Dear design office,

Our national grid company inspects remote lines and river crossings with camera quadcopters that our own workshops assemble. We are preparing a tender for the bare long-range FPV quadcopter frame kit for 10 inch (254 mm) propellers, 300 kits a year. We buy motors, electronics and batteries separately. We pay a mid-range price; cost matters, but so does repair. Spares must be available singly for five years. A crew must change a broken arm in the field with hand tools, leaving the flight boards in place.

Each motor peaks at 40 N. The complete aircraft weighs about 2 kg, including a 0.9 kg battery held by 20 mm straps and a 0.15 kg action camera. The bare frame may weigh 350 g and must fit a case tray 390 x 390 mm and 70 mm deep. Propeller circles need 15 mm between them, also at full thrust. Seen from above, the middle 70° of the pilot camera's view must be free of propellers, and the picture must be steady. We fly in dry weather and land on grass and gravel.

It must accept:

- Motors with four M3 holes on a 19 mm circle, a base 32 mm across, and a 38 mm bell starting 4 mm above the mounting face.
- Flight boards up to 42 mm wide, and a 36 mm square video transmitter, on the usual 30.5 mm (M3), 25.5 mm or 20 mm (M2) squares.
- A pilot camera 19 or 20 mm wide with two M2 screws a side, 10 mm apart, tilting through at least 40°.
- An action camera with the usual two-finger foot and M5 screw.
- A GPS module 22 x 20 x 6 mm, two video antennas with SMA sockets, and a T-shaped receiver antenna.

Regards,
Unmanned Aircraft Workshop

**Design reasoning**

**Keeping propellers out of the picture**

The propellers set the plan. Four 254 mm circles with at least 15 mm between them need motors about 270 mm apart or more, and I want something in hand for bending. I measure x from the centre line and y aft from a station 6.5 mm behind the middle of the flight boards.

The obvious layout is an X centred on the boards. With motors 152 mm out and 140 mm ahead of the boards, the propellers leave only about 45° clear in front of the camera, so it fails the 70° limit. I move the whole rotor pattern aft instead. The front arms point 16.5° ahead of abeam and the rear arms sweep back 52.5°. The motors land at x = ±152, y = -94 and x = ±150, y = 185. From the camera pivot at y = -111.5, the line that grazes a front propeller lies 40° off straight ahead, so 80° is clear.

The price is balance. The thrust centre lies at y = 45.5, while the battery pad's middle is at y = 10. Crews must strap the pack well aft, and the front motors will still carry more than half the weight.

**Arms that break one at a time**

One plate with four arms in one piece would have the fewest joints, but one broken arm would scrap the plate and mean stripping the aircraft. I use four separate flat arms, gripped between a base plate and a clamping plate. The clamping plate also carries the flight boards.

The rear arm is the hard case. It leaves the plates 176 mm from the motor. At 12 x 6 mm its section modulus is 12 x 6²/6 = 72 mm³, so 40 N gives 40 x 176/72 = 98 MPa. Through the outer screw hole, if the plates carried nothing, it would be 40 x 182/52.8 = 138 MPa. Woven glass-epoxy bears about 300 MPa in bending. A 5 mm arm would also survive, but would bend 1.7 times as far.

Carbon laminate is the real rival. It is lighter and about 2.5 times as stiff. Glass-epoxy is tough in a crash, doesn't short a loose board and doesn't screen the antennas, and it is the laminate our shop works with. I choose it knowing the cost: at 22 GPa the rear arm alone rises 40 x 176³/(3 x 22,000 x 216) = 15 mm at full thrust, and about 2 mm in a 5 N hover. With the plates' own give I estimate 20 mm and 2.5 mm. The same outlines can be cut in carbon if a crew needs the stiffness.

Each front root has two M3 screws. Each rear root has one, and shares a rear screw of the 30.5 mm board pattern as its second. That root is slotted towards the centre line, so the arm slides outward once its outer screw is out and the others are slack, while the boards stay on their studs. Front arms slide out when their two screws are removed. Every screw at the roots turns from below with one 2 mm key. Front and rear arms each serve on both sides, so a crew carries two kinds of spare.

The outer front screw pulls hardest: 40 x 117.5/24.8 + 40 = 230 N, or 46 MPa on its 5.03 mm² thread. The screws run into press nuts on top of the clamping plate.

Both plates are 3 mm. Across the centre line, two motors a side give 2 x 40 x 151 = 12,080 N mm. The bridges between the windows add up to about 122 mm of width in the two plates, or 183 mm³ if they bend separately: 66 MPa with an even share. Lengthwise it is tighter. At the waist about 42 mm of width is left in the two plates, or 63 mm³, and with the nose held fast the two rear motors would give 80 x 191 = 15,300 N mm: 243 MPa if the plates bend separately. In flight nothing holds the nose. Ahead of the waist only the front motors lift, so it carries at most about 80 x 88 = 7,040 N mm, or 112 MPa. The arm roots tie the plates together and the payload's weight takes some of this off, but the share won't be even, so this needs a proof load.

**A box for other people's electronics**

Eight 5 mm aluminium standoffs, 36 mm long, carry a 2 mm top plate. That leaves 27 mm over the clamping plate. Flat laminate sides would have to stand outside the widest board for the whole length. Printed guards can bulge just where needed: 43.6 mm inside at the flight boards, and 36.4 mm at the video transmitter in the tail. Their sleeves slip over the standoffs and the plates shut them in, so they need no screws. Two long slots on each side cool the boards and dip inward against grit from below.

Motor wires run along the top of the arms and enter through a 3 mm gap between the clamping plate and the guard. Battery straps pass through a 4.7 mm gap under the top plate, and a 4 mm sponge pad grips the pack.

At the nose, two 2 mm cheeks stand in slots in the plates, with two cross bars between them. The pilot camera hangs between printed plugs pressed into the cheeks, 20 mm apart; a 19 mm camera takes washers. A curved slot gives 50° of tilt. The action camera's three-pronged foot bolts to the top plate above. At the tail, one printed mount takes the GPS module and all the antennas. Motor guards snap over the arm tips, and the two outer motor screws then hold them.

**Making 300 a year**

Arms, plates and cheeks are drilled and routed from sheet. Inside corners therefore have radii, and the cheek tabs have corner reliefs. The 3 and 6 mm sheet is bought in. Standoffs and bars are turned, tapped and anodised.

Moulded guards and mounts would cost less each, but need tools for seven different shapes at 300 to 1,200 pieces a year, and would make a small spares order awkward. Nylon PA12 powder printing needs no tool, and one spare can be made at a time. Nylon is harder than a rubbery print and damps less, so the joints slip, press or snap rather than stretch.

Assembly runs upwards. The arms go on the base plate, then the clamping plate with its nuts, then the screws from below. Standoffs, camera cage, tail mount and side guards follow. The top plate comes down with the action camera foot already bolted on; its screws, the pad and the motor guards finish the kit. The screws in metal threads get medium thread locker.

**What holds, and what needs proving**

- Propeller gap: met. It is 24.8 mm at rest. At full thrust a rear arm tips about 0.13 rad, which leans a propeller 40 mm above it inward by some 5 mm and leaves about 19 mm.
- Clear view: met, 80° against 70°.
- Case: met at the drawn sizes. The frame is 346 x 332 x 69 mm over motor guards, nose and action camera foot, against 390 x 390 x 70 mm. The tolerances of sheet, standoffs and print have still to be added up against the last millimetre of height.
- Mass: met by estimate. The arms come to 118 g, plates and cheeks 104 g, metal parts 45 g, prints 45 g and pad 3 g: 315 g. That is over my own 297 g budget and under the 350 g limit.
- 40 N a motor: for a single pull, arms and screws are met by calculation, at 138 MPa against 300 MPa and 46 MPa against the 240 MPa yield of even soft class 4.6 screws. The notch at the outer screw hole and repeated full thrust aren't in those sums, so the arms must be load-cycled before release; the plates are to be proof-loaded.
- Steady picture: to be tested. The rear arms are soft and will want gentler controller gains.
- Camera tilt: the slot gives 50° against 40°; the chosen camera's swing inside the cage is to be tried.
- Video antennas: the holes suit SMA sockets, but two stand back to back in 21 mm, so their leads are to be tried. An antenna that reaches more than 26 mm straight out from the tail mount lies under a rear propeller, so its height is to be checked.
- Boards, motors, straps, GPS and receiver antenna: met by the hole patterns and pockets. In the middle of the flight deck the press nuts leave room for a 25.5 mm square only when it is turned 45°, and a square board over 43.6/√2 = 30.8 mm doesn't fit cornerwise. On the 20 mm square there, a board over 30.5 - 3 = 27.5 mm meets the M3 studs. Wide boards therefore have straight 25.5 and 20 mm squares of their own, 15.5 mm further forward. The two front studs are taken out for them from below. A 42 mm board then ends 8 mm ahead of the rear studs, which stay to hold the arms. Apart from the rear pair of the rearward 20 mm square, the M2 board screws must be put in before the clamping plate goes down, since the base plate covers or crowds their heads. The motor guard's lip stands 17 mm from the axis and 3 mm high, clear of the 32 mm base and 1 mm under the bell.
- Action camera: the foot fits. A camera wider than 49 mm overhangs the front propeller circles. A solid block 8 mm high under the prongs puts the M5 screw 11 mm above a propeller set 40 mm over the arm; without it 3 mm would be left. The case has only 1 mm to spare above the foot. How far the blades bend up at full thrust isn't known, so the height of a wide camera above them, level and tilted, must be checked with the chosen motors and propellers before it flies.
- Arm change: met as long as the screws' key sockets are sound, with hand tools and the boards in place; the motor is unscrewed from the arm and stays on its wires.
- Landing on grass and gravel: to be tested. The frame stands on its lower screw heads, with the cheeks only 0.05 mm higher. Both will wear on gravel and can be replaced singly. But a worn key socket would stop an arm change in the field, so the heads need feet beside them that reach lower. Those aren't in the model yet, and the case height limits them.
- Single spares: each piece can be made or bought singly, since none needs a mould. Five years of supply isn't shown; it has to be settled with the suppliers of sheet, powder and bought parts.
- Price: not costed.

**A camera close to the blades**

The room between a wide action camera and the bending blades is still unproven, and that holds up the frame's release.

design.py (build123d, millimetres) builds the pieces and their assembly, and ends with product, the parts list, where each made piece names the folder of its shop programs. Its other words: bodies: what moves as one, the first standing still; joins: how the copies of a body hold; joints: a tree, each at 0 in the pose drawn; order: each copy with the way it comes from, and how far; show: about six seconds of the product at work; part_of: the larger machine; carries: the load of its use; yearly: how many are made in a year; spec: the ratings, loads, sizes and flows of such a product; tools: tool points with their payload.

FILE: design.py
"""Long-range FPV quadcopter frame kit, 10 inch size. The nose points to -y, the craft's left side is +x."""
from math import cos, dist, radians, sin, sqrt, tan

from build123d import *


LAMINATE = "FR4"
PRINTED = "PA12"
ALLOY = "aluminium 6061-T6"
FOAM = "foam"  # closed-cell EPDM sponge

# An outline is a list of corners (x, y, radius); the radius may be left off.

# ---- Sheets and heights
ARM_T, BASE_T, CLAMP_T, TOP_T, CHEEK_T, PAD_T = 6, 3, 3, 2, 2, 4
BUTTON_H = 1.65  # the frame stands on the heads of the screws under its base plate
DECK = BUTTON_H + BASE_T  # top face of the base plate; upright pieces are measured from it
POST_D, POST_H = 5, 36
CLAMP_Z = DECK + ARM_T
ROOF = DECK + POST_H + TOP_T
CORNER_R = 1.25  # corners of the top plate's windows and the cheeks' reliefs, for a 2 mm cutter
M2_HOLE, M3_HOLE, NUT_SEAT, HEAD_HOLE = 2.2, 3.2, 4.2, 6.2
NUT_FLANGE_D, NUT_FLANGE_T, NUT_KNURL_D, NUT_SHANK = 6, 1.5, 4.3, 2  # press nut
PLAY = 0.2  # between a printed face and what it slips over

# ---- Standoffs and board bays
POSTS = [(16, -104.5), (16, -69.5), (15.5, 38.5), (15.5, 108.5)]
POST_THREAD, POST_PITCH, POST_TAPPED, POST_DRILLED = 3, 0.5, 8, 10
SPACER_EDGE = 0.2
STACK_M3, STACK_MID, STACK_SMALL = 30.5, 25.5, 20  # the standard square board patterns
STACK_Y, VIDEO_Y = -6.5, 72  # middles of the two board bays
WIDE_Y = -22  # wide boards with M2 holes sit further forward, clear of the rear studs

# ---- Arms: origin on the motor axis, +x toward the tip
ARM_W = 12
ROOT_X = 39  # outer root screws
FRONT = dict(root_y=-60.5, root_sweep=-16.5, sweep=-16.5, length=117.5)
REAR = dict(root_y=40.5, root_sweep=46, sweep=52.5, length=182)
ROOT_GAP = 0.2  # left and right roots meet on the centre line
ROOT_SLOT_W, ROOT_TINE_W, ROOT_TINE_L, ROOT_SHOULDER_X = 3.6, 4.2, 11, 19.5  # the rear root forks round its stack screw
MOTOR_CIRCLE, MOTOR_RELIEF = 19, 7.5  # M3 motor face, 19 mm between opposite holes
MOTOR_PAD = [(-12.4, ARM_W / 2, 6), (-6.4, 11.2, 3.6), (0, 6.5, 5), (6.4, 11.2, 3.4), (10.6, 7.9, 8), (17.6, 4.2, 4), (20.8, 0, 3)]
TIP_WINDOW_END = 15.8
TIP_WINDOW = [(6.3, 0, 1.75), (10.5, 3.4, 1.75), (TIP_WINDOW_END, 2.1, 1.75)]

# ---- Base plate and clamping plate
LOBE_REACH, LOBE_R, WAIST_X = 6.3, 3.5, 21.3
NOSE_Y, TAIL_Y = -108.2, 112.3
BASE_NOSE = [(19.7, NOSE_Y, 4), (19.7, -98.5, 3), (14.8, -94, 4), (14.8, -81, 8), (19.5, -71, 6)]
BASE_TAIL = [(19.5, 43, 4), (18.3, 48, 4), (18.3, 59.5, 3), (15.5, 63.5, 4), (15.5, 81.5, 4), (18.3, 85.5, 3), (18.3, 103, 3),
             (19, 106, 3), (19, TAIL_Y, 3.5)]
BASE_WINDOWS = [[(0, -103), (6, -97), (6, -88), (0, -82)], [(0, -78), (7, -71), (7, -63)],
                [(9, -47), (12, -44), (12, -27)], [(9.5, -22), (9.5, -17), (12, -14), (12, -4), (6, -1)],
                [(0, 12), (10, 22), (10, 30)], [(0, 35), (7, 42), (7, 51), (0, 58)],
                [(0, VIDEO_Y - 9), (7, VIDEO_Y), (0, VIDEO_Y + 9)], [(0, 86), (7, 93), (7, 101), (0, 108)]]
CLAMP_WINDOWS = [[(0, -48), (8, -38), (0, -28)], [(0, STACK_Y - 9), (8, STACK_Y), (0, STACK_Y + 9)]]
WINDOW_R = 2
CLAMP_FRONT_X, CLAMP_REAR_X = 15, 19  # where the lobes run into the plate's ends

# ---- Top plate and battery pad, which share their windows
TOP_OUTLINE = [(19.5, NOSE_Y, 4), (19.5, -100.5, 3), (16.7, -97.5, 3), (16.7, -76.5, 3), (19.5, -73, 3), (19.5, -66.5, 3),
               (18, -63.5, 3), (18, 80, 4), (17, 85, 4), (17, 103, 4), (18.8, 106, 3), (18.8, TAIL_Y, 3.3),
               (11.5, TAIL_Y, 3), (0, 99.5, 5)]
TIE_HOLE = (9.3, 104)
PAD_OUTLINE = [(4, -74.5, 6), (11, -70, 8), (16.7, -64, 3), (16.7, 77.5, 3), (3.5, 94.5, 3)]
PAD_NOTCH_R = 4.2
WINDOW_Y = -7.5  # the middle window; the four long ones are mirrored about it
MIDDLE_WINDOW = [(0, 12.6), (3.1, 9), (3.3, 6), (7.3, 1.8)]
LONG_WINDOW = [(10, 8.2), (10, 22.8), (11.9, 25.6), (11.9, 35.4), (6, 27.8), (6, 12.4)]
FRONT_CHEVRON = [(0, -49.3), (7.6, -55), (7.6, -45.2), (0, -38.3)]
REAR_CHEVRON = [(0, 48.8), (6.3, 53), (6.3, 61), (0, 57.2)]
TOP_HEXAGONS = [(-64.2, 7.1), (69.3, 7.3)]
LEAD_HOLE_Y, LEAD_HOLE_D = 86.4, 6

# ---- Camera cage: drawn flat, x along the craft and y up from the base plate
CAGE_W, BAR_D = 22, 3.5
BAR_THREAD, BAR_PITCH, BAR_TAPPED, BAR_DRILLED = 2, 0.4, 5.5, 7
BARS = [(-111.7, 35.3), (-114.3, -1.2)]
CHEEK_STEP, CHEEK_REAR = NOSE_Y - 0.2, -83
CHEEK_NOSE = [(CHEEK_STEP, 38.8, 1.5), (-115.8, 38.8, 6), (-120.5, 33.6, 8), (-128, 14, 12), (-128.6, 7.8, 4),
              (-116.5, -4.6, 4), (-110.8, -4.6, 3), (CHEEK_STEP, -2.3, 1)]
TOP_TABS = [(CHEEK_STEP + 2 * CORNER_R, -103), (-93, -87.5)]
BASE_TABS = [(-99, -88)]
TAB_PLAY, TAB_R = 0.2, 0.5
CHEEK_WINDOWS = [[(-102.5, 7.5, 2), (-96, 6, 2), (-91.5, 9, 2), (-91.5, 18, 2), (-102.5, 19.5, 2)],
                 [(-102, 24.5, 2), (-92, 23.5, 2), (-92, 31, 2), (-102, 31, 2)]]
LENS_BACK = -106.2
LENS_OPENING = [(LENS_BACK, 28, 3), (-124.8, 14.2, 3), (-116.7, 7.7, 12), (LENS_BACK, 6, 3)]
LENS_PROUD, LENS_FLANGE_T, LENS_FLANGE_W = 0.9, 1, 1.3  # takes a 20 mm camera, or a 19 mm one with its washers
LENS_TIGHT, LENS_LEAD = 0.04, 0.6  # the plug is pressed in up to its flange, and the camera then keeps it there
LENS_PIVOT, LENS_ROW = (-111.5, 20.2), 243
LENS_HOLES = [(0, 2.3), (2.6, 1.2), (5.2, 2.3)]  # distance from the pivot and diameter
LENS_SLOT_R, LENS_SLOT_FROM, LENS_SLOT_ARC = 10, 220, 50

# ---- Action camera base: GoPro three-prong fitting
ACTION_Y, ACTION_SCREWS = -92.5, (15.6, 21.2)
FOOT_T, LUG_R, FOOT_L = 3, 2.8, 22
PRONGS_W, PRONG_T, PRONG_GAP, PRONG_R, PRONG_Z, PRONG_HOLE = 16.6, 2.9, 3.3, 7.5, 18.8, 5.3
PRONG_FLOOR = 11  # the solid block below it lifts the camera away from the blades
PRONG_NUT_AF, PRONG_NUT_DEPTH = 8.4, 1.6  # seat of an M5 nut

# ---- Body guard (left side): plans are (x, y), side views (y, z), sections (x, z)
GUARD_H, GUARD_WALL, GUARD_TOP_X = POST_H - PLAY, 1.5, 18.5
SLEEVE_R, SLEEVE_WEB, SLEEVE_BORE, LEAD_IN = 3.9, 6, POST_D + 2 * PLAY, 0.4
NOSE_X, BAY_X, PANEL_X = 20, 23.3, 19.3  # inside, the board bay is 43.6 wide
VIDEO_BOARD, VIDEO_H = 36, 16  # the rear panel is relieved inside for a video transmitter with the 30.5 pattern
WING_TIP, CREASE = (15.4, -90.5), (NOSE_X, -72.5)
BAY_PLAN = [(NOSE_X, -64.5), (BAY_X, -58), (BAY_X, 24), (18.3, 35)]
STEP_PLAN = [(18.8, 35), (21, 35, 1.2), (21, 38.6, 2), (18.8, 42)]  # the rear panel's thick front edge
SHOULDER_Z, GAP_Z = 27, 31.3
WIRE_SILL = ARM_T + CLAMP_T + 3  # the motor wires enter under it
WING_SIDE = [(-75, GUARD_H), (WING_TIP[1], 22, 2), (-86.5, 8.5, 2), (CREASE[1], 3), (BAY_PLAN[0][1], 0)]
ARM_NOTCH = [(-62, 0), (-62, WIRE_SILL), (33, WIRE_SILL), (33, 0)]
STRAP_GAP = [(20.5, GUARD_H), (16.5, GAP_Z, 1.5), (-44, GAP_Z, 3), (-54, GUARD_H)]
WING_PANEL, PANEL_DEPTH = [(1.2, 5.5), (12.8, 10.2, 1.5), (15.4, 21.2, 1.5), (3, 32), (1.2, 32)], 0.5  # measured from the crease
WING_BOSS = [(4.4, 10.4, 0.8), (10.6, 12.8, 0.8), (12.2, 20.4, 0.8), (4.4, 27.4, 0.8)]
SLOT_ROWS, SLOT_Y, SLOT_L, SLOT_H, SLOT_DIP = (15, 21.2), -16, 78, 2.6, 24
SLOT_WEBS, SLOT_WEB_PITCH, SLOT_WEB_W, SLOT_WEB_LEAN = 4, 16, 1.2, 35
FACET_ROWS, FACET_POCKET_H, FACET_RIM = (16.5, 23), 4.2, 1.1
RIB_R, RIB_PROUD, RIB_AHEAD = 2.5, 0.9, 2  # an upright rib just ahead of the last standoff
VENT_AT, VENT_STEP, VENT_L, VENT_H, VENT_PITCH = (57, 5.7), (2.7, 6.7), 13.5, 3.2, 16.5
VENT_ROWS, BLIND_ROWS, BLIND_H, GROOVE_DEPTH = 3, 2, 1.4, 0.6
GROOVE_H, GROOVE_PITCH, GROOVE_TOP = 1.8, 4.1, 31.6
FRONT_GROOVES, REAR_GROOVES = (42.5, 11, -1.4, 7), (103.5, -7.5, -2.4, 4)  # fixed end, length of the top one, change a row, count
SEAM, SEAM_W = [(45.3, 2.5), (56, 33.5)], 0.9  # a slanted groove parts the front grooves from the vents

# ---- Antenna and GPS mount
FORK_H, FORK_FRONT, FORK_RAKE = 17, 95.5, 3.5
JOG_FROM, JOG_TO, JOG_DROP = 105, 110.5, 0.9  # beside the standoff the fork's ribs jog outward and down
FORK_FLANK = [(21.1, FORK_FRONT), (21.1, JOG_FROM), (22.1, JOG_TO), (22.1, 145.5)]
FORK_PLAN = [(0, 104.5), (10.5, 104.5), (14, FORK_FRONT), *FORK_FLANK, (19.3, FORK_FLANK[-1][1], 1), (13.5, 127.5, 3), (0, 126)]
FORK_SIDE = [(FORK_FRONT, 0), (113, 0), (118, 2), (FORK_FLANK[-1][1], 2, 3), (FORK_FLANK[-1][1], 8.5, 3), (127, FORK_H, 5), (FORK_FRONT + FORK_RAKE, FORK_H)]
FORK_BEVEL = 2
FORK_GROOVES, FORK_GROOVE_END, FORK_GROOVE_H, FORK_GROOVE_DEPTH, FORK_RIM = (5.3, 9.1, 12.9), 134, 2.3, 1.5, 2
FORK_HOLLOW, FORK_HOLLOW_H = [(12.5, 114, 1), (18, 114, 1), (18, 127, 1.2), (12.5, 124, 1)], 14.5  # open below
EYE, EYE_D = (141.6, 5.8), 4  # T-shaped receiver antenna
TOWER_W, TOWER_Y, TOWER_BEVEL = 25, 116, 1.8
TOWER_TOP, TRAY_TOP, TRAY_LOW = (130, 37), (137, 33.5), (154.7, 12.8)
TOWER_SIDE = [(TOWER_Y, 2.5), (126.5, 2.5), (129, 16, 2), (138.5, 16, 4), (149, 8, 1), (*TRAY_LOW, 1), (*TRAY_TOP, 2),
              (*TOWER_TOP, 2), (TOWER_Y, 32.5, 2)]
TOWER_ROOM_W, TOWER_WALL, TOWER_BROW, TOWER_ROOM_END = 21, 2, 22, 131  # open below and toward the body
GPS_W, GPS_L, GPS_T, GPS_DOWN = 20, 22, 6, 0.8  # the module
GPS_LIP, GPS_LIP_T, GPS_LIP_L, TRAY_FLOOR = 0.3, 1, 10, 1.5  # a lip on each side snaps over its face
GPS_PLUG = (11, 5)  # way for its six-pin plug
SMA_HOLE, SMA_AT = 6.5, (123, 24.5)  # an SMA antenna socket in each side
HORNS = [((10.9, 121.3, 31), (16.8, 123.5, 38.2)), ((7.5, 129.6, 35), (8.8, 132.6, 41.2))]  # root and tip
HORN_ROOT_D, HORN_D, HORN_TIP_D, HORN_FOOT = 4.4, 2.3, 3, 3.4
TOWER_GROOVES, TOWER_GROOVE_AT, TOWER_GROOVE_STEP, TOWER_GROOVE_L = 4, (139.5, 20.5), (-2.3, 3.2), 11.5
TRAY_PANEL = [(142, 16.8), (149, 11), (150.5, 16.8)]

# ---- Motor guard: placed like the arm, with z = 0 on the arm's underside
SHOE = [(-2, 4.5, 1.5), (4.8, 12.6, 4), (18.5, 5.8, 6), (23.2, 0, 4)]
SOLE_T, SOLE_BEVEL = 3.3, 0.5
HEEL_T, HEEL_L = 1.4, 4.5  # the sole runs out just past the outer pair of motor screws, which clamp it
SEAT_D, SEAT_DEPTH = 6, 1.5  # for their heads
LIP_X, LIP_R, LIP_H, LIP_EDGE = 17.4, 14.5, 3, 0.6  # the crescent lip stays below the motor's bell
LIP_PLAY, LIP_LEAD = 0.05, 0.5  # lip and sole, both with a lead-in, are a push fit on the arm's thickness
CLIP_W, CLIP_T, CLIP_L, CLIP_SLIT = 3.6, 1.4, 13, 0.6  # a tongue of the sole keeps the guard on until the motor is fitted
BARB_H, BARB_W, BARB_X, BARB_RAMP = 0.8, 2, TIP_WINDOW_END - PLAY, 2.4  # it snaps into the arm's tip window


def outline(corners, plane=Plane.XY):
    with BuildSketch(plane) as sketch:
        with BuildLine():
            Polyline([c[:2] for c in corners], close=True)
        make_face()
        for radius in sorted({c[2] for c in corners if len(c) > 2}):
            spots = [c[:2] for c in corners if c[2:] == (radius,)]
            fillet(sketch.vertices().filter_by(lambda v: any(dist((v.X, v.Y), spot) < 0.001 for spot in spots)), radius)
    return sketch.sketch


def across_y(half):
    """A whole outline from its half at x >= 0."""
    return half + [(-x, *rest) for x, *rest in reversed(half) if x]


def across_x(half):
    """A whole outline from its half at y >= 0."""
    return half + [(x, -y, *rest) for x, y, *rest in reversed(half) if y]


def pairs(points):
    return [(side * x, y) for x, y in points for side in (1, -1)]


def square(side, y):
    return pairs([(side / 2, y - side / 2), (side / 2, y + side / 2)])


def on_root(arm, along, across=0):
    """A point of the left arm's root, measured from its outer screw."""
    a = radians(arm["root_sweep"])
    return ROOT_X + along * cos(a) - across * sin(a), arm["root_y"] + along * sin(a) + across * cos(a)


def root_at(arm, x, across=0):
    """Where a line along the left arm's root passes x."""
    a = radians(arm["root_sweep"])
    return on_root(arm, (x - ROOT_X + across * sin(a)) / cos(a), across)


def motor_at(arm):
    a = radians(arm["sweep"])
    return ROOT_X + arm["length"] * cos(a), arm["root_y"] + arm["length"] * sin(a)


def lobe(arm, front_x, front_r, rear_x, rear_r):
    """The corners of a plate's lobe, from the front round to the rear."""
    w = ARM_W / 2
    return [(*root_at(arm, front_x, -w), front_r), (*on_root(arm, LOBE_REACH, -w), LOBE_R),
            (*on_root(arm, LOBE_REACH, w), LOBE_R), (*root_at(arm, rear_x, w), rear_r)]


# The rear screws of the board stack are also the rear arms' inner screws
STACK_FRONT, STACK_REAR = square(STACK_M3, STACK_Y)[:2], square(STACK_M3, STACK_Y)[2:]
FRONT_INNER = root_at(FRONT, STACK_M3 / 2)
ARM_SCREWS = pairs([on_root(FRONT, 0), on_root(REAR, 0), FRONT_INNER])
NUTS = ARM_SCREWS + STACK_REAR + STACK_FRONT
DIAMOND = STACK_MID / sqrt(2)
STACK_M2 = square(STACK_SMALL, STACK_Y) + pairs([(DIAMOND, STACK_Y)]) + [(0, STACK_Y - DIAMOND), (0, STACK_Y + DIAMOND)]
STACK_M2 += square(STACK_MID, WIDE_Y) + square(STACK_SMALL, WIDE_Y)
STACK_M2_REAR = square(STACK_SMALL, STACK_Y)[2:]  # their screws pass the base plate and the rear roots' slots
ACTION_HOLES = pairs([(ACTION_SCREWS[0] / 2, ACTION_Y + end * ACTION_SCREWS[1] / 2) for end in (-1, 1)])


def hexagons(rows):
    with BuildSketch() as sketch:
        for y, radius in rows:
            with Locations((0, y)):
                RegularPolygon(radius, 6, rotation=90)
        fillet(sketch.vertices(), CORNER_R)
    return sketch.sketch


def windows(halves):
    """Windows on the centre line, each from its half at x >= 0."""
    with BuildSketch() as sketch:
        for half in halves:
            add(outline([(x, y, WINDOW_R) for x, y in across_y(half)]))
    return sketch.sketch


def tab_slots(tabs):
    with BuildSketch() as sketch:
        for start, end in tabs:
            with Locations(pairs([((CAGE_W + CHEEK_T) / 2, (start + end) / 2)])):
                SlotCenterToCenter(end - start - 3 * TAB_PLAY, CHEEK_T + TAB_PLAY, rotation=90)
    return sketch.sketch


def deck_windows(radius):
    """The windows of the top plate and the battery pad."""
    middle = across_y([(x, WINDOW_Y + y) for x, y in across_x(MIDDLE_WINDOW)])
    long_ones = [[(side * x, WINDOW_Y + end * y) for x, y in LONG_WINDOW] for side in (1, -1) for end in (1, -1)]
    with BuildSketch() as sketch:
        for corners in [middle, across_y(FRONT_CHEVRON), across_y(REAR_CHEVRON), *long_ones]:
            add(outline([(x, y, radius) for x, y in corners]))
        add(hexagons(TOP_HEXAGONS))
        with Locations((0, LEAD_HOLE_Y)):
            Circle(LEAD_HOLE_D / 2)
    return sketch.sketch


def arm_place(arm, z=DECK):
    return Pos(*motor_at(arm), z) * Rot(0, 0, arm["sweep"])


def on_arm(arm, x, y, *rest):
    """A point of the frame's left side in the arm's own coordinates."""
    return (*tuple((arm_place(arm, 0).inverse() * Pos(x, y)).position)[:2], *rest)


def arm_from_root(arm, root, holes):
    """An arm from the corners and holes of its root as they lie on the frame's left side."""
    with BuildPart() as part:
        extrude(outline(across_x(MOTOR_PAD) + [on_arm(arm, *corner) for corner in root]), ARM_T, dir=(0, 0, 1))
        extrude(outline(across_x(TIP_WINDOW)), ARM_T, dir=(0, 0, 1), mode=Mode.SUBTRACT)
        Hole(MOTOR_RELIEF / 2)
        with PolarLocations(MOTOR_CIRCLE / 2, 4, 45):
            Hole(M3_HOLE / 2)
        with Locations([on_arm(arm, *at) for at in holes]):
            Hole(M3_HOLE / 2)
    return part.part


def make_front_arm():
    """Its root ends in a blunt point, so that it serves on both sides."""
    w, sweep = ARM_W / 2, radians(FRONT["root_sweep"])
    point = (ROOT_GAP / 2 - ROOT_X) / cos(sweep)
    heel = point - w * tan(sweep)
    root = [(*on_root(FRONT, along, across), 1) for along, across in ((heel, -w), (point, 0), (heel, w))]
    return arm_from_root(FRONT, root, [on_root(FRONT, 0), FRONT_INNER])


def make_rear_arm():
    """Turned over, it serves on the right. Its root is slotted, so that it slides out with the board stack left in place."""
    w, slot = ARM_W / 2, ROOT_SLOT_W / 2
    knee = w * tan(radians(REAR["sweep"] - REAR["root_sweep"]) / 2)
    along, across, _ = (Vector(STACK_REAR[0]) - Vector(on_root(REAR, 0))).rotate(Axis.Z, -REAR["root_sweep"])
    tine_side, tine_end = across - slot - ROOT_TINE_W, along - ROOT_TINE_L
    root = [(*on_root(REAR, knee, -w), 30), (*root_at(REAR, ROOT_SHOULDER_X, -w), 4), (*root_at(REAR, ROOT_SHOULDER_X, tine_side), 3),
            *[(*on_root(REAR, tine_end, side), 1.5) for side in (tine_side, across - slot)],
            *[(*on_root(REAR, along + slot, across + side), 1.75) for side in (-slot, slot)],
            *[(*root_at(REAR, ROOT_GAP / 2, side), 1) for side in (across + slot, w)], (*on_root(REAR, -knee, w), 30)]
    return arm_from_root(REAR, root, [on_root(REAR, 0)])


def make_base_plate():
    half = BASE_NOSE + lobe(FRONT, BASE_NOSE[-1][0], 5, WAIST_X, 6) + lobe(REAR, WAIST_X, 12, BASE_TAIL[0][0], 3) + BASE_TAIL
    with BuildPart() as part:
        extrude(outline(across_y(half)), BASE_T, dir=(0, 0, 1))
        with BuildSketch():
            add(windows(BASE_WINDOWS))
            add(tab_slots(BASE_TABS))
            with Locations(pairs(POSTS) + ARM_SCREWS + STACK_REAR + square(STACK_M3, VIDEO_Y)):
                Circle(M3_HOLE / 2)
            with Locations(STACK_M2_REAR + square(STACK_MID, VIDEO_Y) + square(STACK_SMALL, VIDEO_Y)):
                Circle(M2_HOLE / 2)
            with Locations(STACK_FRONT):  # the heads of the front stack screws pass through
                Circle(HEAD_HOLE / 2)
        extrude(amount=BASE_T, mode=Mode.SUBTRACT)
    return part.part


def make_clamping_plate():
    half = lobe(FRONT, CLAMP_FRONT_X, 6, WAIST_X, 6) + lobe(REAR, WAIST_X, 12, CLAMP_REAR_X, 3)
    with BuildPart() as part:
        extrude(outline(across_y(half)), CLAMP_T, dir=(0, 0, 1))
        with BuildSketch():
            add(windows(CLAMP_WINDOWS))
            with Locations(NUTS):
                Circle(NUT_SEAT / 2)
            with Locations(STACK_M2):
                Circle(M2_HOLE / 2)
        extrude(amount=CLAMP_T, mode=Mode.SUBTRACT)
    return part.part


def make_top_plate():
    with BuildPart() as part:
        extrude(outline(across_y(TOP_OUTLINE)), TOP_T, dir=(0, 0, 1))
        with BuildSketch():
            add(deck_windows(CORNER_R))
            add(tab_slots(TOP_TABS))
            with Locations(pairs(POSTS)):
                Circle(M3_HOLE / 2)
            with Locations(ACTION_HOLES + pairs([TIE_HOLE])):
                Circle(M2_HOLE / 2)
        extrude(amount=TOP_T, mode=Mode.SUBTRACT)
    return part.part


def make_battery_pad():
    with BuildPart() as part:
        with BuildSketch():
            add(outline(across_y(PAD_OUTLINE)))
            add(deck_windows(0.6), mode=Mode.SUBTRACT)
            with Locations(pairs([POSTS[2]])):
                Circle(PAD_NOTCH_R, mode=Mode.SUBTRACT)
        extrude(amount=PAD_T, dir=(0, 0, 1))
    return part.part


def make_camera_cheek():
    back = [(CHEEK_STEP, 0), (CHEEK_REAR, 0, 1), (CHEEK_REAR, POST_H, 1), (CHEEK_STEP, POST_H)]
    with BuildPart() as part:
        with BuildSketch():
            add(outline(CHEEK_NOSE + back))
            for tabs, edge, reach in ((TOP_TABS, POST_H, TOP_T), (BASE_TABS, 0, -BASE_T)):
                for start, end in tabs:
                    add(outline([(start, edge), (start, edge + reach, TAB_R), (end, edge + reach, TAB_R), (end, edge)]))
                    with Locations((start - CORNER_R, edge), (end + CORNER_R, edge)):  # corner reliefs
                        Circle(CORNER_R, mode=Mode.SUBTRACT)
            with Locations((CHEEK_STEP + CORNER_R, 0)):
                Circle(CORNER_R, mode=Mode.SUBTRACT)
            for window in [LENS_OPENING, *CHEEK_WINDOWS]:
                add(outline(window), mode=Mode.SUBTRACT)
            with Locations(BARS):
                Circle(M2_HOLE / 2, mode=Mode.SUBTRACT)
        extrude(amount=CHEEK_T, dir=(0, 0, 1))
    return part.part


def make_left_lens_mount():
    """A flanged plug, pressed into the cheek from inside."""
    with BuildPart() as part:
        for low, high, over in ((-LENS_FLANGE_T, 0, LENS_FLANGE_W), (0, CHEEK_T + LENS_PROUD, LENS_TIGHT)):
            with BuildSketch(Plane.XY.offset(low)):
                add(outline(LENS_OPENING))
                offset(amount=over)
            extrude(amount=high - low, dir=(0, 0, 1))
        chamfer(part.faces().sort_by(Axis.Z)[-1].edges(), LENS_LEAD)
        # Holes and tilt slot for the camera's screws
        with BuildSketch():
            for distance, d in LENS_HOLES:
                with Locations(Vector(LENS_PIVOT) + Vector(distance, 0).rotate(Axis.Z, LENS_ROW)):
                    Circle(d / 2)
            SlotArc(Edge.make_circle(LENS_SLOT_R, Plane(LENS_PIVOT), LENS_SLOT_FROM, LENS_SLOT_FROM + LENS_SLOT_ARC), M2_HOLE)
        extrude(amount=2 * CHEEK_T, both=True, mode=Mode.SUBTRACT)
    return part.part


def make_right_lens_mount():
    with BuildPart() as part:
        add(make_left_lens_mount())
        mirror(about=Plane.XY, mode=Mode.REPLACE)
    return part.part


def spacer(d, length, thread, pitch, tapped, drilled):
    """A round spacer, tapped at both ends."""
    core, edge = (thread - pitch) / 2, SPACER_EDGE
    end = [(0, drilled + 0.6 * core), (core, drilled), (core, tapped), (thread / 2, tapped), (thread / 2, edge), (thread / 2 + edge, 0),
           (d / 2 - edge, 0), (d / 2, edge)]
    with BuildPart() as part:
        revolve(outline(end + [(r, length - z) for r, z in reversed(end)], Plane.XZ), Axis.Z)
    return part.part


def make_standoff():
    return spacer(POST_D, POST_H, POST_THREAD, POST_PITCH, POST_TAPPED, POST_DRILLED)


def make_cross_bar():
    return spacer(BAR_D, CAGE_W, BAR_THREAD, BAR_PITCH, BAR_TAPPED, BAR_DRILLED)


def make_action_camera_base():
    with BuildPart() as part:
        with BuildSketch():
            Rectangle(ACTION_SCREWS[0], FOOT_L)
            with GridLocations(ACTION_SCREWS[0], 0, 2, 1):
                SlotCenterToCenter(ACTION_SCREWS[1], 2 * LUG_R, rotation=90)
            with GridLocations(*ACTION_SCREWS, 2, 2):
                Circle(M2_HOLE / 2, mode=Mode.SUBTRACT)
        extrude(amount=FOOT_T)
        with BuildSketch(Plane.YZ):
            with Locations((0, (FOOT_T + PRONG_Z) / 2)):
                Rectangle(2 * PRONG_R, PRONG_Z - FOOT_T)
            with Locations((0, PRONG_Z)):
                Circle(PRONG_R)
                Circle(PRONG_HOLE / 2, mode=Mode.SUBTRACT)
        extrude(amount=PRONGS_W / 2, both=True)
        with Locations((0, 0, PRONG_FLOOR)), GridLocations(PRONG_T + PRONG_GAP, 0, 2, 1):
            Box(PRONG_GAP, 2 * PRONG_R, 3 * PRONG_R, align=(Align.CENTER, Align.CENTER, Align.MIN), mode=Mode.SUBTRACT)
        with BuildSketch(Plane.YZ.offset(PRONGS_W / 2)):
            with Locations((0, PRONG_Z)):
                RegularPolygon(PRONG_NUT_AF / 2, 6, major_radius=False)
        extrude(amount=-PRONG_NUT_DEPTH, mode=Mode.SUBTRACT)
    return part.part


def facet(start, end):
    """The upright face of a left-hand wall from one plan point to the next behind it, with its origin at the first."""
    along = (Vector(end) - Vector(start)).normalized()
    return Plane(start, x_dir=along, z_dir=(along.Y, -along.X, 0))


def guard_side(inset):
    """All that lies inside the left guard's outer face, or inside a face that is set in from it."""
    end_y, lean = POSTS[3][1], inset / 2
    (_, start), (_, front), (_, rear), (waist, end) = BAY_PLAN
    plan = [WING_TIP, CREASE, (NOSE_X, start + lean), (BAY_X, front + lean), (BAY_X, rear - lean), (waist, end - lean),
            (PANEL_X, STEP_PLAN[1][1] + SLEEVE_R), (PANEL_X, end_y)]
    with BuildPart() as part:
        extrude(outline([(x - inset, y) for x, y in plan] + [(0, end_y), (0, WING_TIP[1])]), GUARD_H, dir=(0, 0, 1))
        if not inset:
            extrude(outline(STEP_PLAN + [(POSTS[2][0], STEP_PLAN[-1][1]), (POSTS[2][0], end)]), GUARD_H, dir=(0, 0, 1))
        shoulder = [(BAY_X - inset, SHOULDER_Z - lean), (GUARD_TOP_X - inset, GUARD_H - lean), (GUARD_TOP_X - inset, POST_H), (BAY_X + 1, POST_H)]
        extrude(outline(shoulder, Plane.XZ), TAIL_Y, both=True, mode=Mode.SUBTRACT)
    return part.part


def make_left_body_guard():
    end_y, fork_y, fork_top = POSTS[3][1], FORK_FRONT - 2 * PLAY, FORK_H + PLAY
    side = WING_SIDE + ARM_NOTCH + [(fork_y, 0), (fork_y + FORK_RAKE, fork_top), (end_y, fork_top), (end_y, GUARD_H)] + STRAP_GAP
    bay, panel = Plane.YZ.offset(BAY_X), Plane.YZ.offset(PANEL_X)
    with BuildPart() as room:
        add(guard_side(GUARD_WALL))
        with Locations((0, VIDEO_Y)):
            Box(VIDEO_BOARD + 2 * PLAY, VIDEO_BOARD + 2 * PLAY, VIDEO_H, align=(Align.CENTER, Align.CENTER, Align.MIN))
        with Locations(POSTS[1:]):  # a web joins each sleeve to the wall
            Box(2 * SLEEVE_R, SLEEVE_WEB, POST_H, align=(Align.MIN, Align.CENTER, Align.MIN), mode=Mode.SUBTRACT)
    with BuildPart() as part:
        add(guard_side(0))
        with Locations((PANEL_X + RIB_PROUD - RIB_R, end_y - RIB_AHEAD)):
            Cylinder(RIB_R, GUARD_H, align=(Align.CENTER, Align.CENTER, Align.MIN))
        add(room.part, mode=Mode.SUBTRACT)
        extrude(outline(side, Plane.YZ), BAY_X + 1, dir=(1, 0, 0), mode=Mode.INTERSECT)
        # Sunk panel of the nose wing, round a raised field
        wing = facet(CREASE, 2 * Vector(CREASE) - Vector(WING_TIP))
        for corners, mode in ((WING_PANEL, Mode.SUBTRACT), (WING_BOSS, Mode.ADD)):
            extrude(outline([(-u, *rest) for u, *rest in corners], wing), PANEL_DEPTH, dir=-wing.z_dir, mode=mode)
        # Two long, narrow slots cool the board bay. They dip inward against dirt from below, and slanted webs bridge them behind the face
        with BuildSketch(bay), Locations([(SLOT_Y, z) for z in SLOT_ROWS]):
            RectangleRounded(SLOT_L, SLOT_H, 0.8)
        extrude(amount=GUARD_WALL / cos(radians(SLOT_DIP)), dir=Vector(-1, 0, 0).rotate(Axis.Y, -SLOT_DIP), mode=Mode.SUBTRACT)
        with BuildSketch(bay.offset(-GUARD_WALL)), Locations([(SLOT_Y, z) for z in SLOT_ROWS]), GridLocations(SLOT_WEB_PITCH, 0, SLOT_WEBS, 1):
            Rectangle(SLOT_WEB_W, 2.3 * SLOT_H, rotation=SLOT_WEB_LEAN)
        extrude(amount=GUARD_WALL - PANEL_DEPTH)
        # Pockets in the bay's two end faces
        for start, end in (BAY_PLAN[:2], BAY_PLAN[2:]):
            with BuildSketch(facet(start, end)), Locations([(dist(start, end) / 2, z) for z in FACET_ROWS]):
                RectangleRounded(dist(start, end) - 2 * FACET_RIM, FACET_POCKET_H, 0.8)
            extrude(amount=-PANEL_DEPTH, mode=Mode.SUBTRACT)
        # Vents of the video bay; the upper rows are blind and narrower
        for row in range(VENT_ROWS + BLIND_ROWS):
            height, depth = (VENT_H, GUARD_WALL) if row < VENT_ROWS else (BLIND_H, GROOVE_DEPTH)
            with BuildSketch(panel), Locations([Vector(VENT_AT) + Vector(VENT_STEP) * row + Vector(k * VENT_PITCH, 0) for k in range(2)]):
                RectangleRounded(VENT_L, height, height / 4)
            extrude(amount=-depth, mode=Mode.SUBTRACT)
        with BuildSketch(panel):
            for end, length, change, count in (FRONT_GROOVES, REAR_GROOVES):
                for row in range(count):
                    with Locations((end + (length + row * change) / 2, GROOVE_TOP - row * GROOVE_PITCH)):
                        Rectangle(abs(length + row * change), GROOVE_H)
            SlotArc(Edge.make_line(*SEAM), SEAM_W)
        extrude(amount=-GROOVE_DEPTH, mode=Mode.SUBTRACT)
        # Sleeves that slip over three standoffs and are shut in by the plates; the last one keeps the antenna mount down
        for post, foot in zip(POSTS[1:], (0, 0, fork_top)):
            with Locations((*post, foot)):
                Cylinder(SLEEVE_R, GUARD_H - foot, align=(Align.CENTER, Align.CENTER, Align.MIN))
            with Locations(Location((*post, foot), (180, 0, 0))):
                CounterSinkHole(SLEEVE_BORE / 2, SLEEVE_BORE / 2 + LEAD_IN, counter_sink_angle=90)
    return part.part


def make_right_body_guard():
    with BuildPart() as part:
        add(make_left_body_guard())
        mirror(about=Plane.YZ, mode=Mode.REPLACE)
    return part.part


def slope(high, low):
    """The outer face of the tower between two points of its side view, with its origin in the middle."""
    down = (Vector(0, *low) - Vector(0, *high)).normalized()
    return Plane((Vector(0, *low) + Vector(0, *high)) / 2, x_dir=(1, 0, 0), z_dir=(0, -down.Z, down.Y))


def tower_room():
    """Side view of the hollow under the tower's roof and the tray's floor."""
    roof, tray = slope(TOWER_SIDE[-1][:2], TOWER_TOP), slope(TRAY_TOP, TRAY_LOW)
    ceiling, back = roof.origin - roof.z_dir * TOWER_WALL, tray.origin - tray.z_dir * (GPS_T + GPS_LIP_T + TRAY_FLOOR)

    def under(point, face, y):
        return y, point.Z - (y - point.Y) * face.z_dir.Y / face.z_dir.Z

    front = TOWER_Y + TOWER_WALL
    sill = back + tray.y_dir * (GPS_L / 2 + GPS_DOWN + TRAY_FLOOR)
    return [(FORK_FRONT, 0), (sill.Y, 0), (sill.Y, sill.Z), under(back, tray, TOWER_ROOM_END), under(ceiling, roof, TOWER_ROOM_END - TOWER_WALL),
            under(ceiling, roof, front), (front, TOWER_BROW), (FORK_FRONT, TOWER_BROW)]


def fork_grooves():
    """The three grooves of the left finger: of one depth in its flank, and jogged with it."""
    skin = [(x - FORK_GROOVE_DEPTH, y) for x, y in FORK_FLANK] + [(x + 1, y) for x, y in reversed(FORK_FLANK)]
    with BuildPart() as part:
        with BuildSketch(Plane.YZ):
            for z in FORK_GROOVES:
                rake = FORK_RAKE * z / FORK_H
                line = [(FORK_FRONT + FORK_RIM + rake, z), (JOG_FROM, z), (JOG_TO, z - JOG_DROP), (FORK_GROOVE_END - rake, z - JOG_DROP)]
                upper, lower = [[(y, h + side * FORK_GROOVE_H / 2, 0.8) for y, h in line] for side in (1, -1)]
                add(outline(lower + upper[::-1]))
        extrude(amount=FORK_FLANK[-1][0] + 1)
        extrude(outline(skin), FORK_H, dir=(0, 0, 1), mode=Mode.INTERSECT)
    return part.part


def make_antenna_mount():
    width, tray = FORK_FLANK[-1][0], slope(TRAY_TOP, TRAY_LOW)
    bevel = [(width - FORK_BEVEL, 0), (width + 1, 0), (width + 1, FORK_BEVEL + 1)]
    top_bevel = [(TOWER_W / 2 - TOWER_BEVEL, 0), (TOWER_W / 2, -TOWER_BEVEL), (TOWER_W / 2 + 1, 1)]
    with BuildPart() as part:
        # Left finger of the fork, with its grooves, eye and sleeve
        extrude(outline(FORK_PLAN), FORK_H, dir=(0, 0, 1))
        extrude(outline(FORK_SIDE, Plane.YZ), width + 1, dir=(1, 0, 0), mode=Mode.INTERSECT)
        extrude(outline(bevel, Plane.XZ), TRAY_LOW[0], dir=(0, 1, 0), mode=Mode.SUBTRACT)
        extrude(outline(FORK_HOLLOW), FORK_HOLLOW_H, dir=(0, 0, 1), mode=Mode.SUBTRACT)
        add(fork_grooves(), mode=Mode.SUBTRACT)
        with Locations(Location(POSTS[3], (180, 0, 0))):
            CounterSinkHole(SLEEVE_BORE / 2, SLEEVE_BORE / 2 + LEAD_IN, counter_sink_angle=90)
        with Locations(Plane.YZ.offset(width)), Locations(EYE):
            Hole(EYE_D / 2)
        # Left half of the tower, with its grooves and horns
        extrude(outline(TOWER_SIDE, Plane.YZ), TOWER_W / 2, dir=(1, 0, 0))
        for face in (slope(TOWER_SIDE[-1][:2], TOWER_TOP), slope(TOWER_TOP, TRAY_TOP)):
            section = Plane(face.origin, x_dir=face.x_dir, z_dir=-face.y_dir)
            extrude(outline(top_bevel, section), 10, both=True, mode=Mode.SUBTRACT)
        with BuildSketch(Plane.YZ.offset(TOWER_W / 2)):
            with Locations([Vector(TOWER_GROOVE_AT) + Vector(TOWER_GROOVE_STEP) * row for row in range(TOWER_GROOVES)]):
                SlotOverall(TOWER_GROOVE_L, GROOVE_H)
        extrude(amount=-GROOVE_DEPTH, mode=Mode.SUBTRACT)
        extrude(outline(TRAY_PANEL, Plane.YZ.offset(TOWER_W / 2)), GROOVE_DEPTH, dir=(-1, 0, 0), mode=Mode.SUBTRACT)
        for root, tip in HORNS:
            with Locations(Plane(root, z_dir=Vector(tip) - Vector(root))):
                Cone(HORN_ROOT_D / 2, HORN_D / 2, HORN_FOOT, align=(Align.CENTER, Align.CENTER, Align.MIN))
                with Locations((0, 0, HORN_FOOT)):
                    Cone(HORN_D / 2, HORN_TIP_D / 2, dist(root, tip) - HORN_FOOT, align=(Align.CENTER, Align.CENTER, Align.MIN))
        mirror(about=Plane.YZ)
        # Room for the sockets and leads
        extrude(outline(tower_room(), Plane.YZ), TOWER_ROOM_W / 2, both=True, mode=Mode.SUBTRACT)
        with Locations(Plane.YZ), Locations(SMA_AT):
            Hole(SMA_HOLE / 2)
        # GPS tray, with the way for the plug in its floor and a lip on each side
        with BuildSketch(tray), Locations((0, GPS_DOWN)):
            RectangleRounded(GPS_W + 2 * PLAY, GPS_L + 2 * PLAY, 0.5)
        extrude(amount=-GPS_T - GPS_LIP_T, mode=Mode.SUBTRACT)
        with BuildSketch(tray), Locations((0, GPS_DOWN + GPS_PLUG[1] - GPS_L / 2)):
            RectangleRounded(*GPS_PLUG, 1)
        extrude(amount=-GPS_T - GPS_LIP_T - 2 * TRAY_FLOOR, mode=Mode.SUBTRACT)
        for side in (1, -1):
            wall, crest = side * (GPS_W / 2 + PLAY), side * (GPS_W / 2 - GPS_LIP)
            section = Plane(tray.origin + tray.y_dir * GPS_DOWN, x_dir=tray.x_dir, z_dir=-tray.y_dir)
            extrude(outline([(wall, 0), (crest, -GPS_LIP_T), (wall, -GPS_LIP_T)], section), GPS_LIP_L / 2, both=True)
    return part.part


def make_motor_guard():
    heel_x = SHOE[0][0]
    heel = [(heel_x, -HEEL_T), (heel_x + HEEL_L, -SOLE_T), (heel_x - 1, -SOLE_T), (heel_x - 1, -HEEL_T)]
    barb = [(BARB_X, 0), (BARB_X, BARB_H), (BARB_X - BARB_H, BARB_H), (BARB_X - BARB_H - BARB_RAMP, 0)]
    with BuildPart() as part:
        extrude(outline(across_x(SHOE), Plane.XY.offset(-SOLE_T)), SOLE_T + ARM_T + LIP_H, dir=(0, 0, 1))
        chamfer(part.faces().sort_by(Axis.Z)[0].edges(), SOLE_BEVEL)
        fillet(part.faces().sort_by(Axis.Z)[-1].edges(), LIP_EDGE)
        extrude(outline(heel, Plane.XZ), LIP_R, both=True, mode=Mode.SUBTRACT)
        # One sweep round the motor's base leaves the crescent, and the arm's tip enters it under the lip
        with Locations((LIP_X - LIP_R, 0)):
            Cylinder(LIP_R, 2 * ARM_T, align=(Align.CENTER, Align.CENTER, Align.MIN), mode=Mode.SUBTRACT)
        with BuildSketch():
            add(outline(across_x([(0, ARM_W / 2), *MOTOR_PAD[3:]])))
            offset(amount=PLAY)
        extrude(amount=ARM_T + LIP_PLAY, dir=(0, 0, 1), mode=Mode.SUBTRACT)
        chamfer(part.edges().filter_by_position(Axis.Z, ARM_T, ARM_T + PLAY).sort_by(SortBy.LENGTH)[-1], LIP_LEAD)
        chamfer(part.edges().filter_by_position(Axis.Z, 0, 0).sort_by(Axis.X)[0], LIP_LEAD)
        # Tongue with its barb
        with Locations((BARB_X - CLIP_L, 0)):
            Box(CLIP_L + CLIP_SLIT, CLIP_W + 2 * CLIP_SLIT, SOLE_T, align=(Align.MIN, Align.CENTER, Align.MAX), mode=Mode.SUBTRACT)
            Box(CLIP_L, CLIP_W, CLIP_T, align=(Align.MIN, Align.CENTER, Align.MAX))
        extrude(outline(barb, Plane.XZ), BARB_W / 2, both=True)
        # Seats of the outer motor screws
        with Locations(Location((0, 0, -SOLE_T), (180, 0, 0))), PolarLocations(MOTOR_CIRCLE / 2, 2, -45, 180):
            CounterBoreHole(M3_HOLE / 2, SEAT_D / 2, SEAT_DEPTH)
    return part.part


def screw(d, length, head, key, key_depth):
    """A socket screw from the half section of its head."""
    tip = 0.12 * d
    shank = [(0, -length), (d / 2 - tip, -length), (d / 2, tip - length), (d / 2, 0)]
    with BuildPart() as part:
        revolve(outline([*shank, *head, (0, head[-1][1])], Plane.XZ), Axis.Z)
        with BuildSketch(Plane.XY.offset(head[-1][1])):
            RegularPolygon(key / 2, 6, major_radius=False)
        extrude(amount=-key_depth, mode=Mode.SUBTRACT)
    return part.part


def cap_screw(d, length, head_d, key):  # ISO 4762
    return screw(d, length, [(head_d / 2, 0), (head_d / 2, 0.9 * d), (head_d / 2 - 0.09 * d, d)], key, 0.55 * d)


def button_screw(length):  # ISO 7380, M3
    return screw(3, length, [(2.85, 0), (2.85, 0.25), (2.3, 1.2, 2.5), (1.2, BUTTON_H)], 2, 1.1)


def make_top_screw():
    return cap_screw(3, 8, 5.5, 2.5)


def make_cage_screw():
    return cap_screw(2, 6, 3.8, 1.5)


def make_mount_screw():
    return cap_screw(2, 8, 3.8, 1.5)


def make_foot_screw():
    return button_screw(8)


def make_arm_screw():
    return button_screw(14)


def make_front_stack_screw():
    return button_screw(25)


def make_rear_stack_screw():
    return button_screw(35)


def make_press_nut():
    knurl, flange = NUT_KNURL_D / 2, NUT_FLANGE_D / 2
    with BuildPart() as part:
        revolve(outline([(1.5, -NUT_SHANK), (knurl - 0.2, -NUT_SHANK), (knurl, 0.3 - NUT_SHANK), (knurl, 0), (flange, 0),
                         (flange, NUT_FLANGE_T, 0.3), (1.5, NUT_FLANGE_T)], Plane.XZ), Axis.Z)
    return part.part


def make_mount_nut():  # ISO 10511, M2, with a nylon locking ring
    with BuildPart() as part:
        with BuildSketch():
            RegularPolygon(2, 6, major_radius=False, rotation=90)
        extrude(amount=1.6)
        with Locations((0, 0, 1.6)):
            Cone(1.9, 1.6, 0.6, align=(Align.CENTER, Align.CENTER, Align.MIN))
        Hole(1)
    return part.part


def right_arm_place(arm, z=DECK):
    x, y = motor_at(arm)
    return Pos(-x, y, z) * Rot(0, 0, 180 - arm["sweep"])


def cage_place(x):
    return Plane.YZ.offset(x).location * Pos(0, DECK)

if __name__ == "__main__":
    front_arm, rear_arm, cheek, motor_guard = make_front_arm(), make_rear_arm(), make_camera_cheek(), make_motor_guard()
    standoff, cross_bar, press_nut, mount_nut = make_standoff(), make_cross_bar(), make_press_nut(), make_mount_nut()
    top_screw, cage_screw, mount_screw, foot_screw = make_top_screw(), make_cage_screw(), make_mount_screw(), make_foot_screw()
    arm_screw, front_stack_screw, rear_stack_screw = make_arm_screw(), make_front_stack_screw(), make_rear_stack_screw()
    over, under, cage_x = Rot(180, 0, 0), DECK - BASE_T, CAGE_W / 2 + CHEEK_T
    assembly = Compound(children=[
        Pos(0, 0, under) * make_base_plate(),  # Base plate-1
        arm_place(FRONT) * front_arm,  # Front arm-1
        right_arm_place(FRONT) * front_arm,  # Front arm-2
        arm_place(REAR) * rear_arm,  # Rear arm-1
        right_arm_place(REAR, CLAMP_Z) * over * rear_arm,  # Rear arm-2
        Pos(0, 0, CLAMP_Z) * make_clamping_plate(),  # Clamping plate-1
        *[Pos(x, y, CLAMP_Z + CLAMP_T) * press_nut for x, y in NUTS],  # Press nut
        *[Pos(x, y, under) * over * arm_screw for x, y in ARM_SCREWS],  # Arm screw
        *[Pos(x, y, under) * over * rear_stack_screw for x, y in STACK_REAR],  # Rear stack screw
        *[Pos(x, y, CLAMP_Z) * over * front_stack_screw for x, y in STACK_FRONT],  # Front stack screw
        *[Pos(x, y, DECK) * standoff for x, y in pairs(POSTS)],  # Standoff
        *[Pos(x, y, under) * over * foot_screw for x, y in pairs(POSTS)],  # Foot screw
        *[cage_place(x) * cheek for x in (CAGE_W / 2, -cage_x)],  # Camera cheek
        cage_place(CAGE_W / 2) * make_left_lens_mount(),  # Left lens mount-1
        cage_place(-CAGE_W / 2) * make_right_lens_mount(),  # Right lens mount-1
        *[cage_place(-CAGE_W / 2) * Pos(*at) * cross_bar for at in BARS],  # Cross bar
        *[cage_place(cage_x) * Pos(*at) * cage_screw for at in BARS],  # Cage screw
        *[cage_place(-cage_x) * Pos(*at) * over * cage_screw for at in BARS],  # Cage screw
        Pos(0, 0, DECK) * make_antenna_mount(),  # Antenna mount-1
        Pos(0, 0, DECK) * make_left_body_guard(),  # Left body guard-1
        Pos(0, 0, DECK) * make_right_body_guard(),  # Right body guard-1
        Pos(0, 0, ROOF - TOP_T) * make_top_plate(),  # Top plate-1
        *[Pos(x, y, ROOF) * top_screw for x, y in pairs(POSTS)],  # Top screw
        Pos(0, 0, ROOF) * make_battery_pad(),  # Battery pad-1
        Pos(0, ACTION_Y, ROOF) * make_action_camera_base(),  # Action camera base-1
        *[Pos(x, y, ROOF + FOOT_T) * mount_screw for x, y in ACTION_HOLES],  # Mount screw
        *[Pos(x, y, ROOF - TOP_T) * over * mount_nut for x, y in ACTION_HOLES],  # Mount nut
        *[place(arm) * motor_guard for arm in (FRONT, REAR) for place in (arm_place, right_arm_place)],  # Motor guard
    ])

SHEET, BLACK, ANODISED, STEEL = "#454853 plastic", "#24262f plastic", "#2c2d35 anodised", "blackened steel"
UP, DOWN, LEFT, RIGHT = [0, 0, 1], [0, 0, -1], [1, 0, 0], [-1, 0, 0]
ARMS = [("Front arm-1", FRONT, 1), ("Front arm-2", FRONT, -1), ("Rear arm-1", REAR, 1), ("Rear arm-2", REAR, -1)]


def made(name, material, finish, **more):
    return {name: {"folder": name.lower().replace(" ", "_"), "material": material, "finish": finish, **more}}


def copies(name, last, first=1):
    return [f"{name}-{n}" for n in range(first, last + 1)]


def put(names, way, travel):
    return {"put": names, "from": way, "travel": travel}


def tapped_ends(d, pitch, depth, length):
    return [{"male": False, "d": d, "pitch": pitch, "from": [0, 0, a], "to": [0, 0, b]} for a, b in ((0, depth), (length, length - depth))]


def outward(arm, side):
    return [side * cos(radians(arm["sweep"])), sin(radians(arm["sweep"])), 0]


def motor_seat(arm, side):
    x, y = motor_at(arm)
    return [side * x, y, CLAMP_Z]


# The kit is a bare frame: motors, propellers, boards, cameras and their cables are the owner's, so it has no drives.
product = {
    "name": "Long-range FPV quadcopter frame kit, 10 inch",
    "yearly": 300,
    "part_of": "FPV quadcopter",
    "pieces": {
        **made("Base plate", LAMINATE, SHEET),
        **made("Clamping plate", LAMINATE, SHEET),
        **made("Top plate", LAMINATE, SHEET),
        **made("Front arm", LAMINATE, SHEET),
        **made("Rear arm", LAMINATE, SHEET),
        **made("Camera cheek", LAMINATE, SHEET),
        **made("Standoff", ALLOY, ANODISED, threads=tapped_ends(POST_THREAD, POST_PITCH, POST_TAPPED, POST_H)),
        **made("Cross bar", ALLOY, ANODISED, threads=tapped_ends(BAR_THREAD, BAR_PITCH, BAR_TAPPED, CAGE_W)),
        **made("Left body guard", PRINTED, BLACK),
        **made("Right body guard", PRINTED, BLACK),
        **made("Left lens mount", PRINTED, BLACK),
        **made("Right lens mount", PRINTED, BLACK),
        **made("Action camera base", PRINTED, BLACK),
        **made("Antenna mount", PRINTED, BLACK),
        **made("Motor guard", PRINTED, BLACK),
        **made("Battery pad", FOAM, "#36363c rubber"),
        "Press nut": {"bought": "knurled press nut M3", "material": "free-cutting steel 11SMnPb30", "finish": STEEL, "grams": 0.4,
                      "threads": [{"male": False, "d": 3, "pitch": 0.5, "from": [0, 0, -NUT_SHANK], "to": [0, 0, NUT_FLANGE_T]}]},
        "Arm screw": {"bought": "ISO7380 M3x14", "finish": STEEL},
        "Rear stack screw": {"bought": "ISO7380 M3x35", "finish": STEEL},
        "Front stack screw": {"bought": "ISO7380 M3x25", "finish": STEEL},
        "Foot screw": {"bought": "ISO7380 M3x8", "finish": STEEL},
        "Top screw": {"bought": "ISO4762 M3x8", "finish": STEEL},
        "Cage screw": {"bought": "ISO4762 M2x6", "finish": STEEL},
        "Mount screw": {"bought": "ISO4762 M2x8", "finish": STEEL},
        "Mount nut": {"bought": "ISO10511 M2", "finish": STEEL},
    },
    "bodies": {"frame": ["Base plate-1"]},
    # The screws in press nuts, standoffs and cross bars are set with medium thread locker, which is no piece of its own
    "joins": [
        *[[nut, "Clamping plate-1", "press"] for nut in copies("Press nut", len(NUTS))],
        ["Left lens mount-1", "Camera cheek-1", "press"],
        ["Right lens mount-1", "Camera cheek-2", "press"],
        ["Battery pad-1", "Top plate-1", "glue"],  # by its own adhesive backing
        *[[guard, name, "snap"] for guard, (name, _, _) in zip(copies("Motor guard", 4), ARMS)],
    ],
    "joints": [],
    "order": [
        {"put": ["Base plate-1"]},
        *[put([name], UP, 15) for name, _, _ in ARMS],
        {"group": "clamp", "steps": [{"put": ["Clamping plate-1"]}, put(copies("Press nut", len(NUTS)), UP, 10)]},
        put(["@clamp"], UP, 20),
        put(copies("Arm screw", len(ARM_SCREWS)), DOWN, 20),
        put(copies("Rear stack screw", 2), DOWN, 40),
        put(copies("Front stack screw", 2), DOWN, 40),
        put(copies("Standoff", 8), UP, 35),
        put(copies("Foot screw", 8), DOWN, 15),
        {"group": "right cheek", "steps": [{"put": ["Camera cheek-2"]}, put(["Right lens mount-1"], LEFT, 10)]},
        {"group": "cage", "steps": [
            {"put": ["Camera cheek-1"]},
            put(["Left lens mount-1"], RIGHT, 10),
            put(copies("Cross bar", 2), RIGHT, 10),
            put(copies("Cage screw", 2), LEFT, 10),
            put(["@right cheek"], RIGHT, 10),
            put(copies("Cage screw", 4, 3), RIGHT, 10)]},
        put(["@cage"], UP, 50),
        put(["Antenna mount-1"], UP, 45),
        put(["Left body guard-1", "Right body guard-1"], UP, 45),
        {"group": "roof", "steps": [
            {"put": ["Top plate-1"]},
            put(["Action camera base-1"], UP, 10),
            put(copies("Mount screw", 4), UP, 25),
            put(copies("Mount nut", 4), DOWN, 10)]},
        put(["@roof"], UP, 20),
        put(copies("Top screw", 8), UP, 25),
        put(["Battery pad-1"], UP, 25),
        *[put([guard], outward(arm, side), 25) for guard, (_, arm, side) in zip(copies("Motor guard", 4), ARMS)],
    ],
    "show": [],  # nothing in the kit moves
    "tools": [{"on": "Battery pad-1", "at": [0, WINDOW_Y, ROOF + PAD_T], "payload_kg": 0.9},
              {"on": "Action camera base-1", "at": [0, ACTION_Y, ROOF + PRONG_Z], "payload_kg": 0.15}],
    "carries": [{"on": ["Battery pad-1"], "newtons": 9}, {"on": ["Action camera base-1"], "newtons": 1.5}],
    "spec": {
        "grams": 297,
        "mates": [*[[name, f"PCD {MOTOR_CIRCLE}"] for name, _, _ in ARMS],
                  *[[plate, f"holes {side}"] for plate in ("Clamping plate-1", "Base plate-1")
                    for side in (STACK_M3, STACK_MID, STACK_SMALL)]],
        # Full thrust of a 3115 motor with a 10 inch propeller on each arm
        "loads": [{"on": name, "newtons": 40, "way": UP, "at": motor_seat(arm, side)} for name, arm, side in ARMS],
    },
}
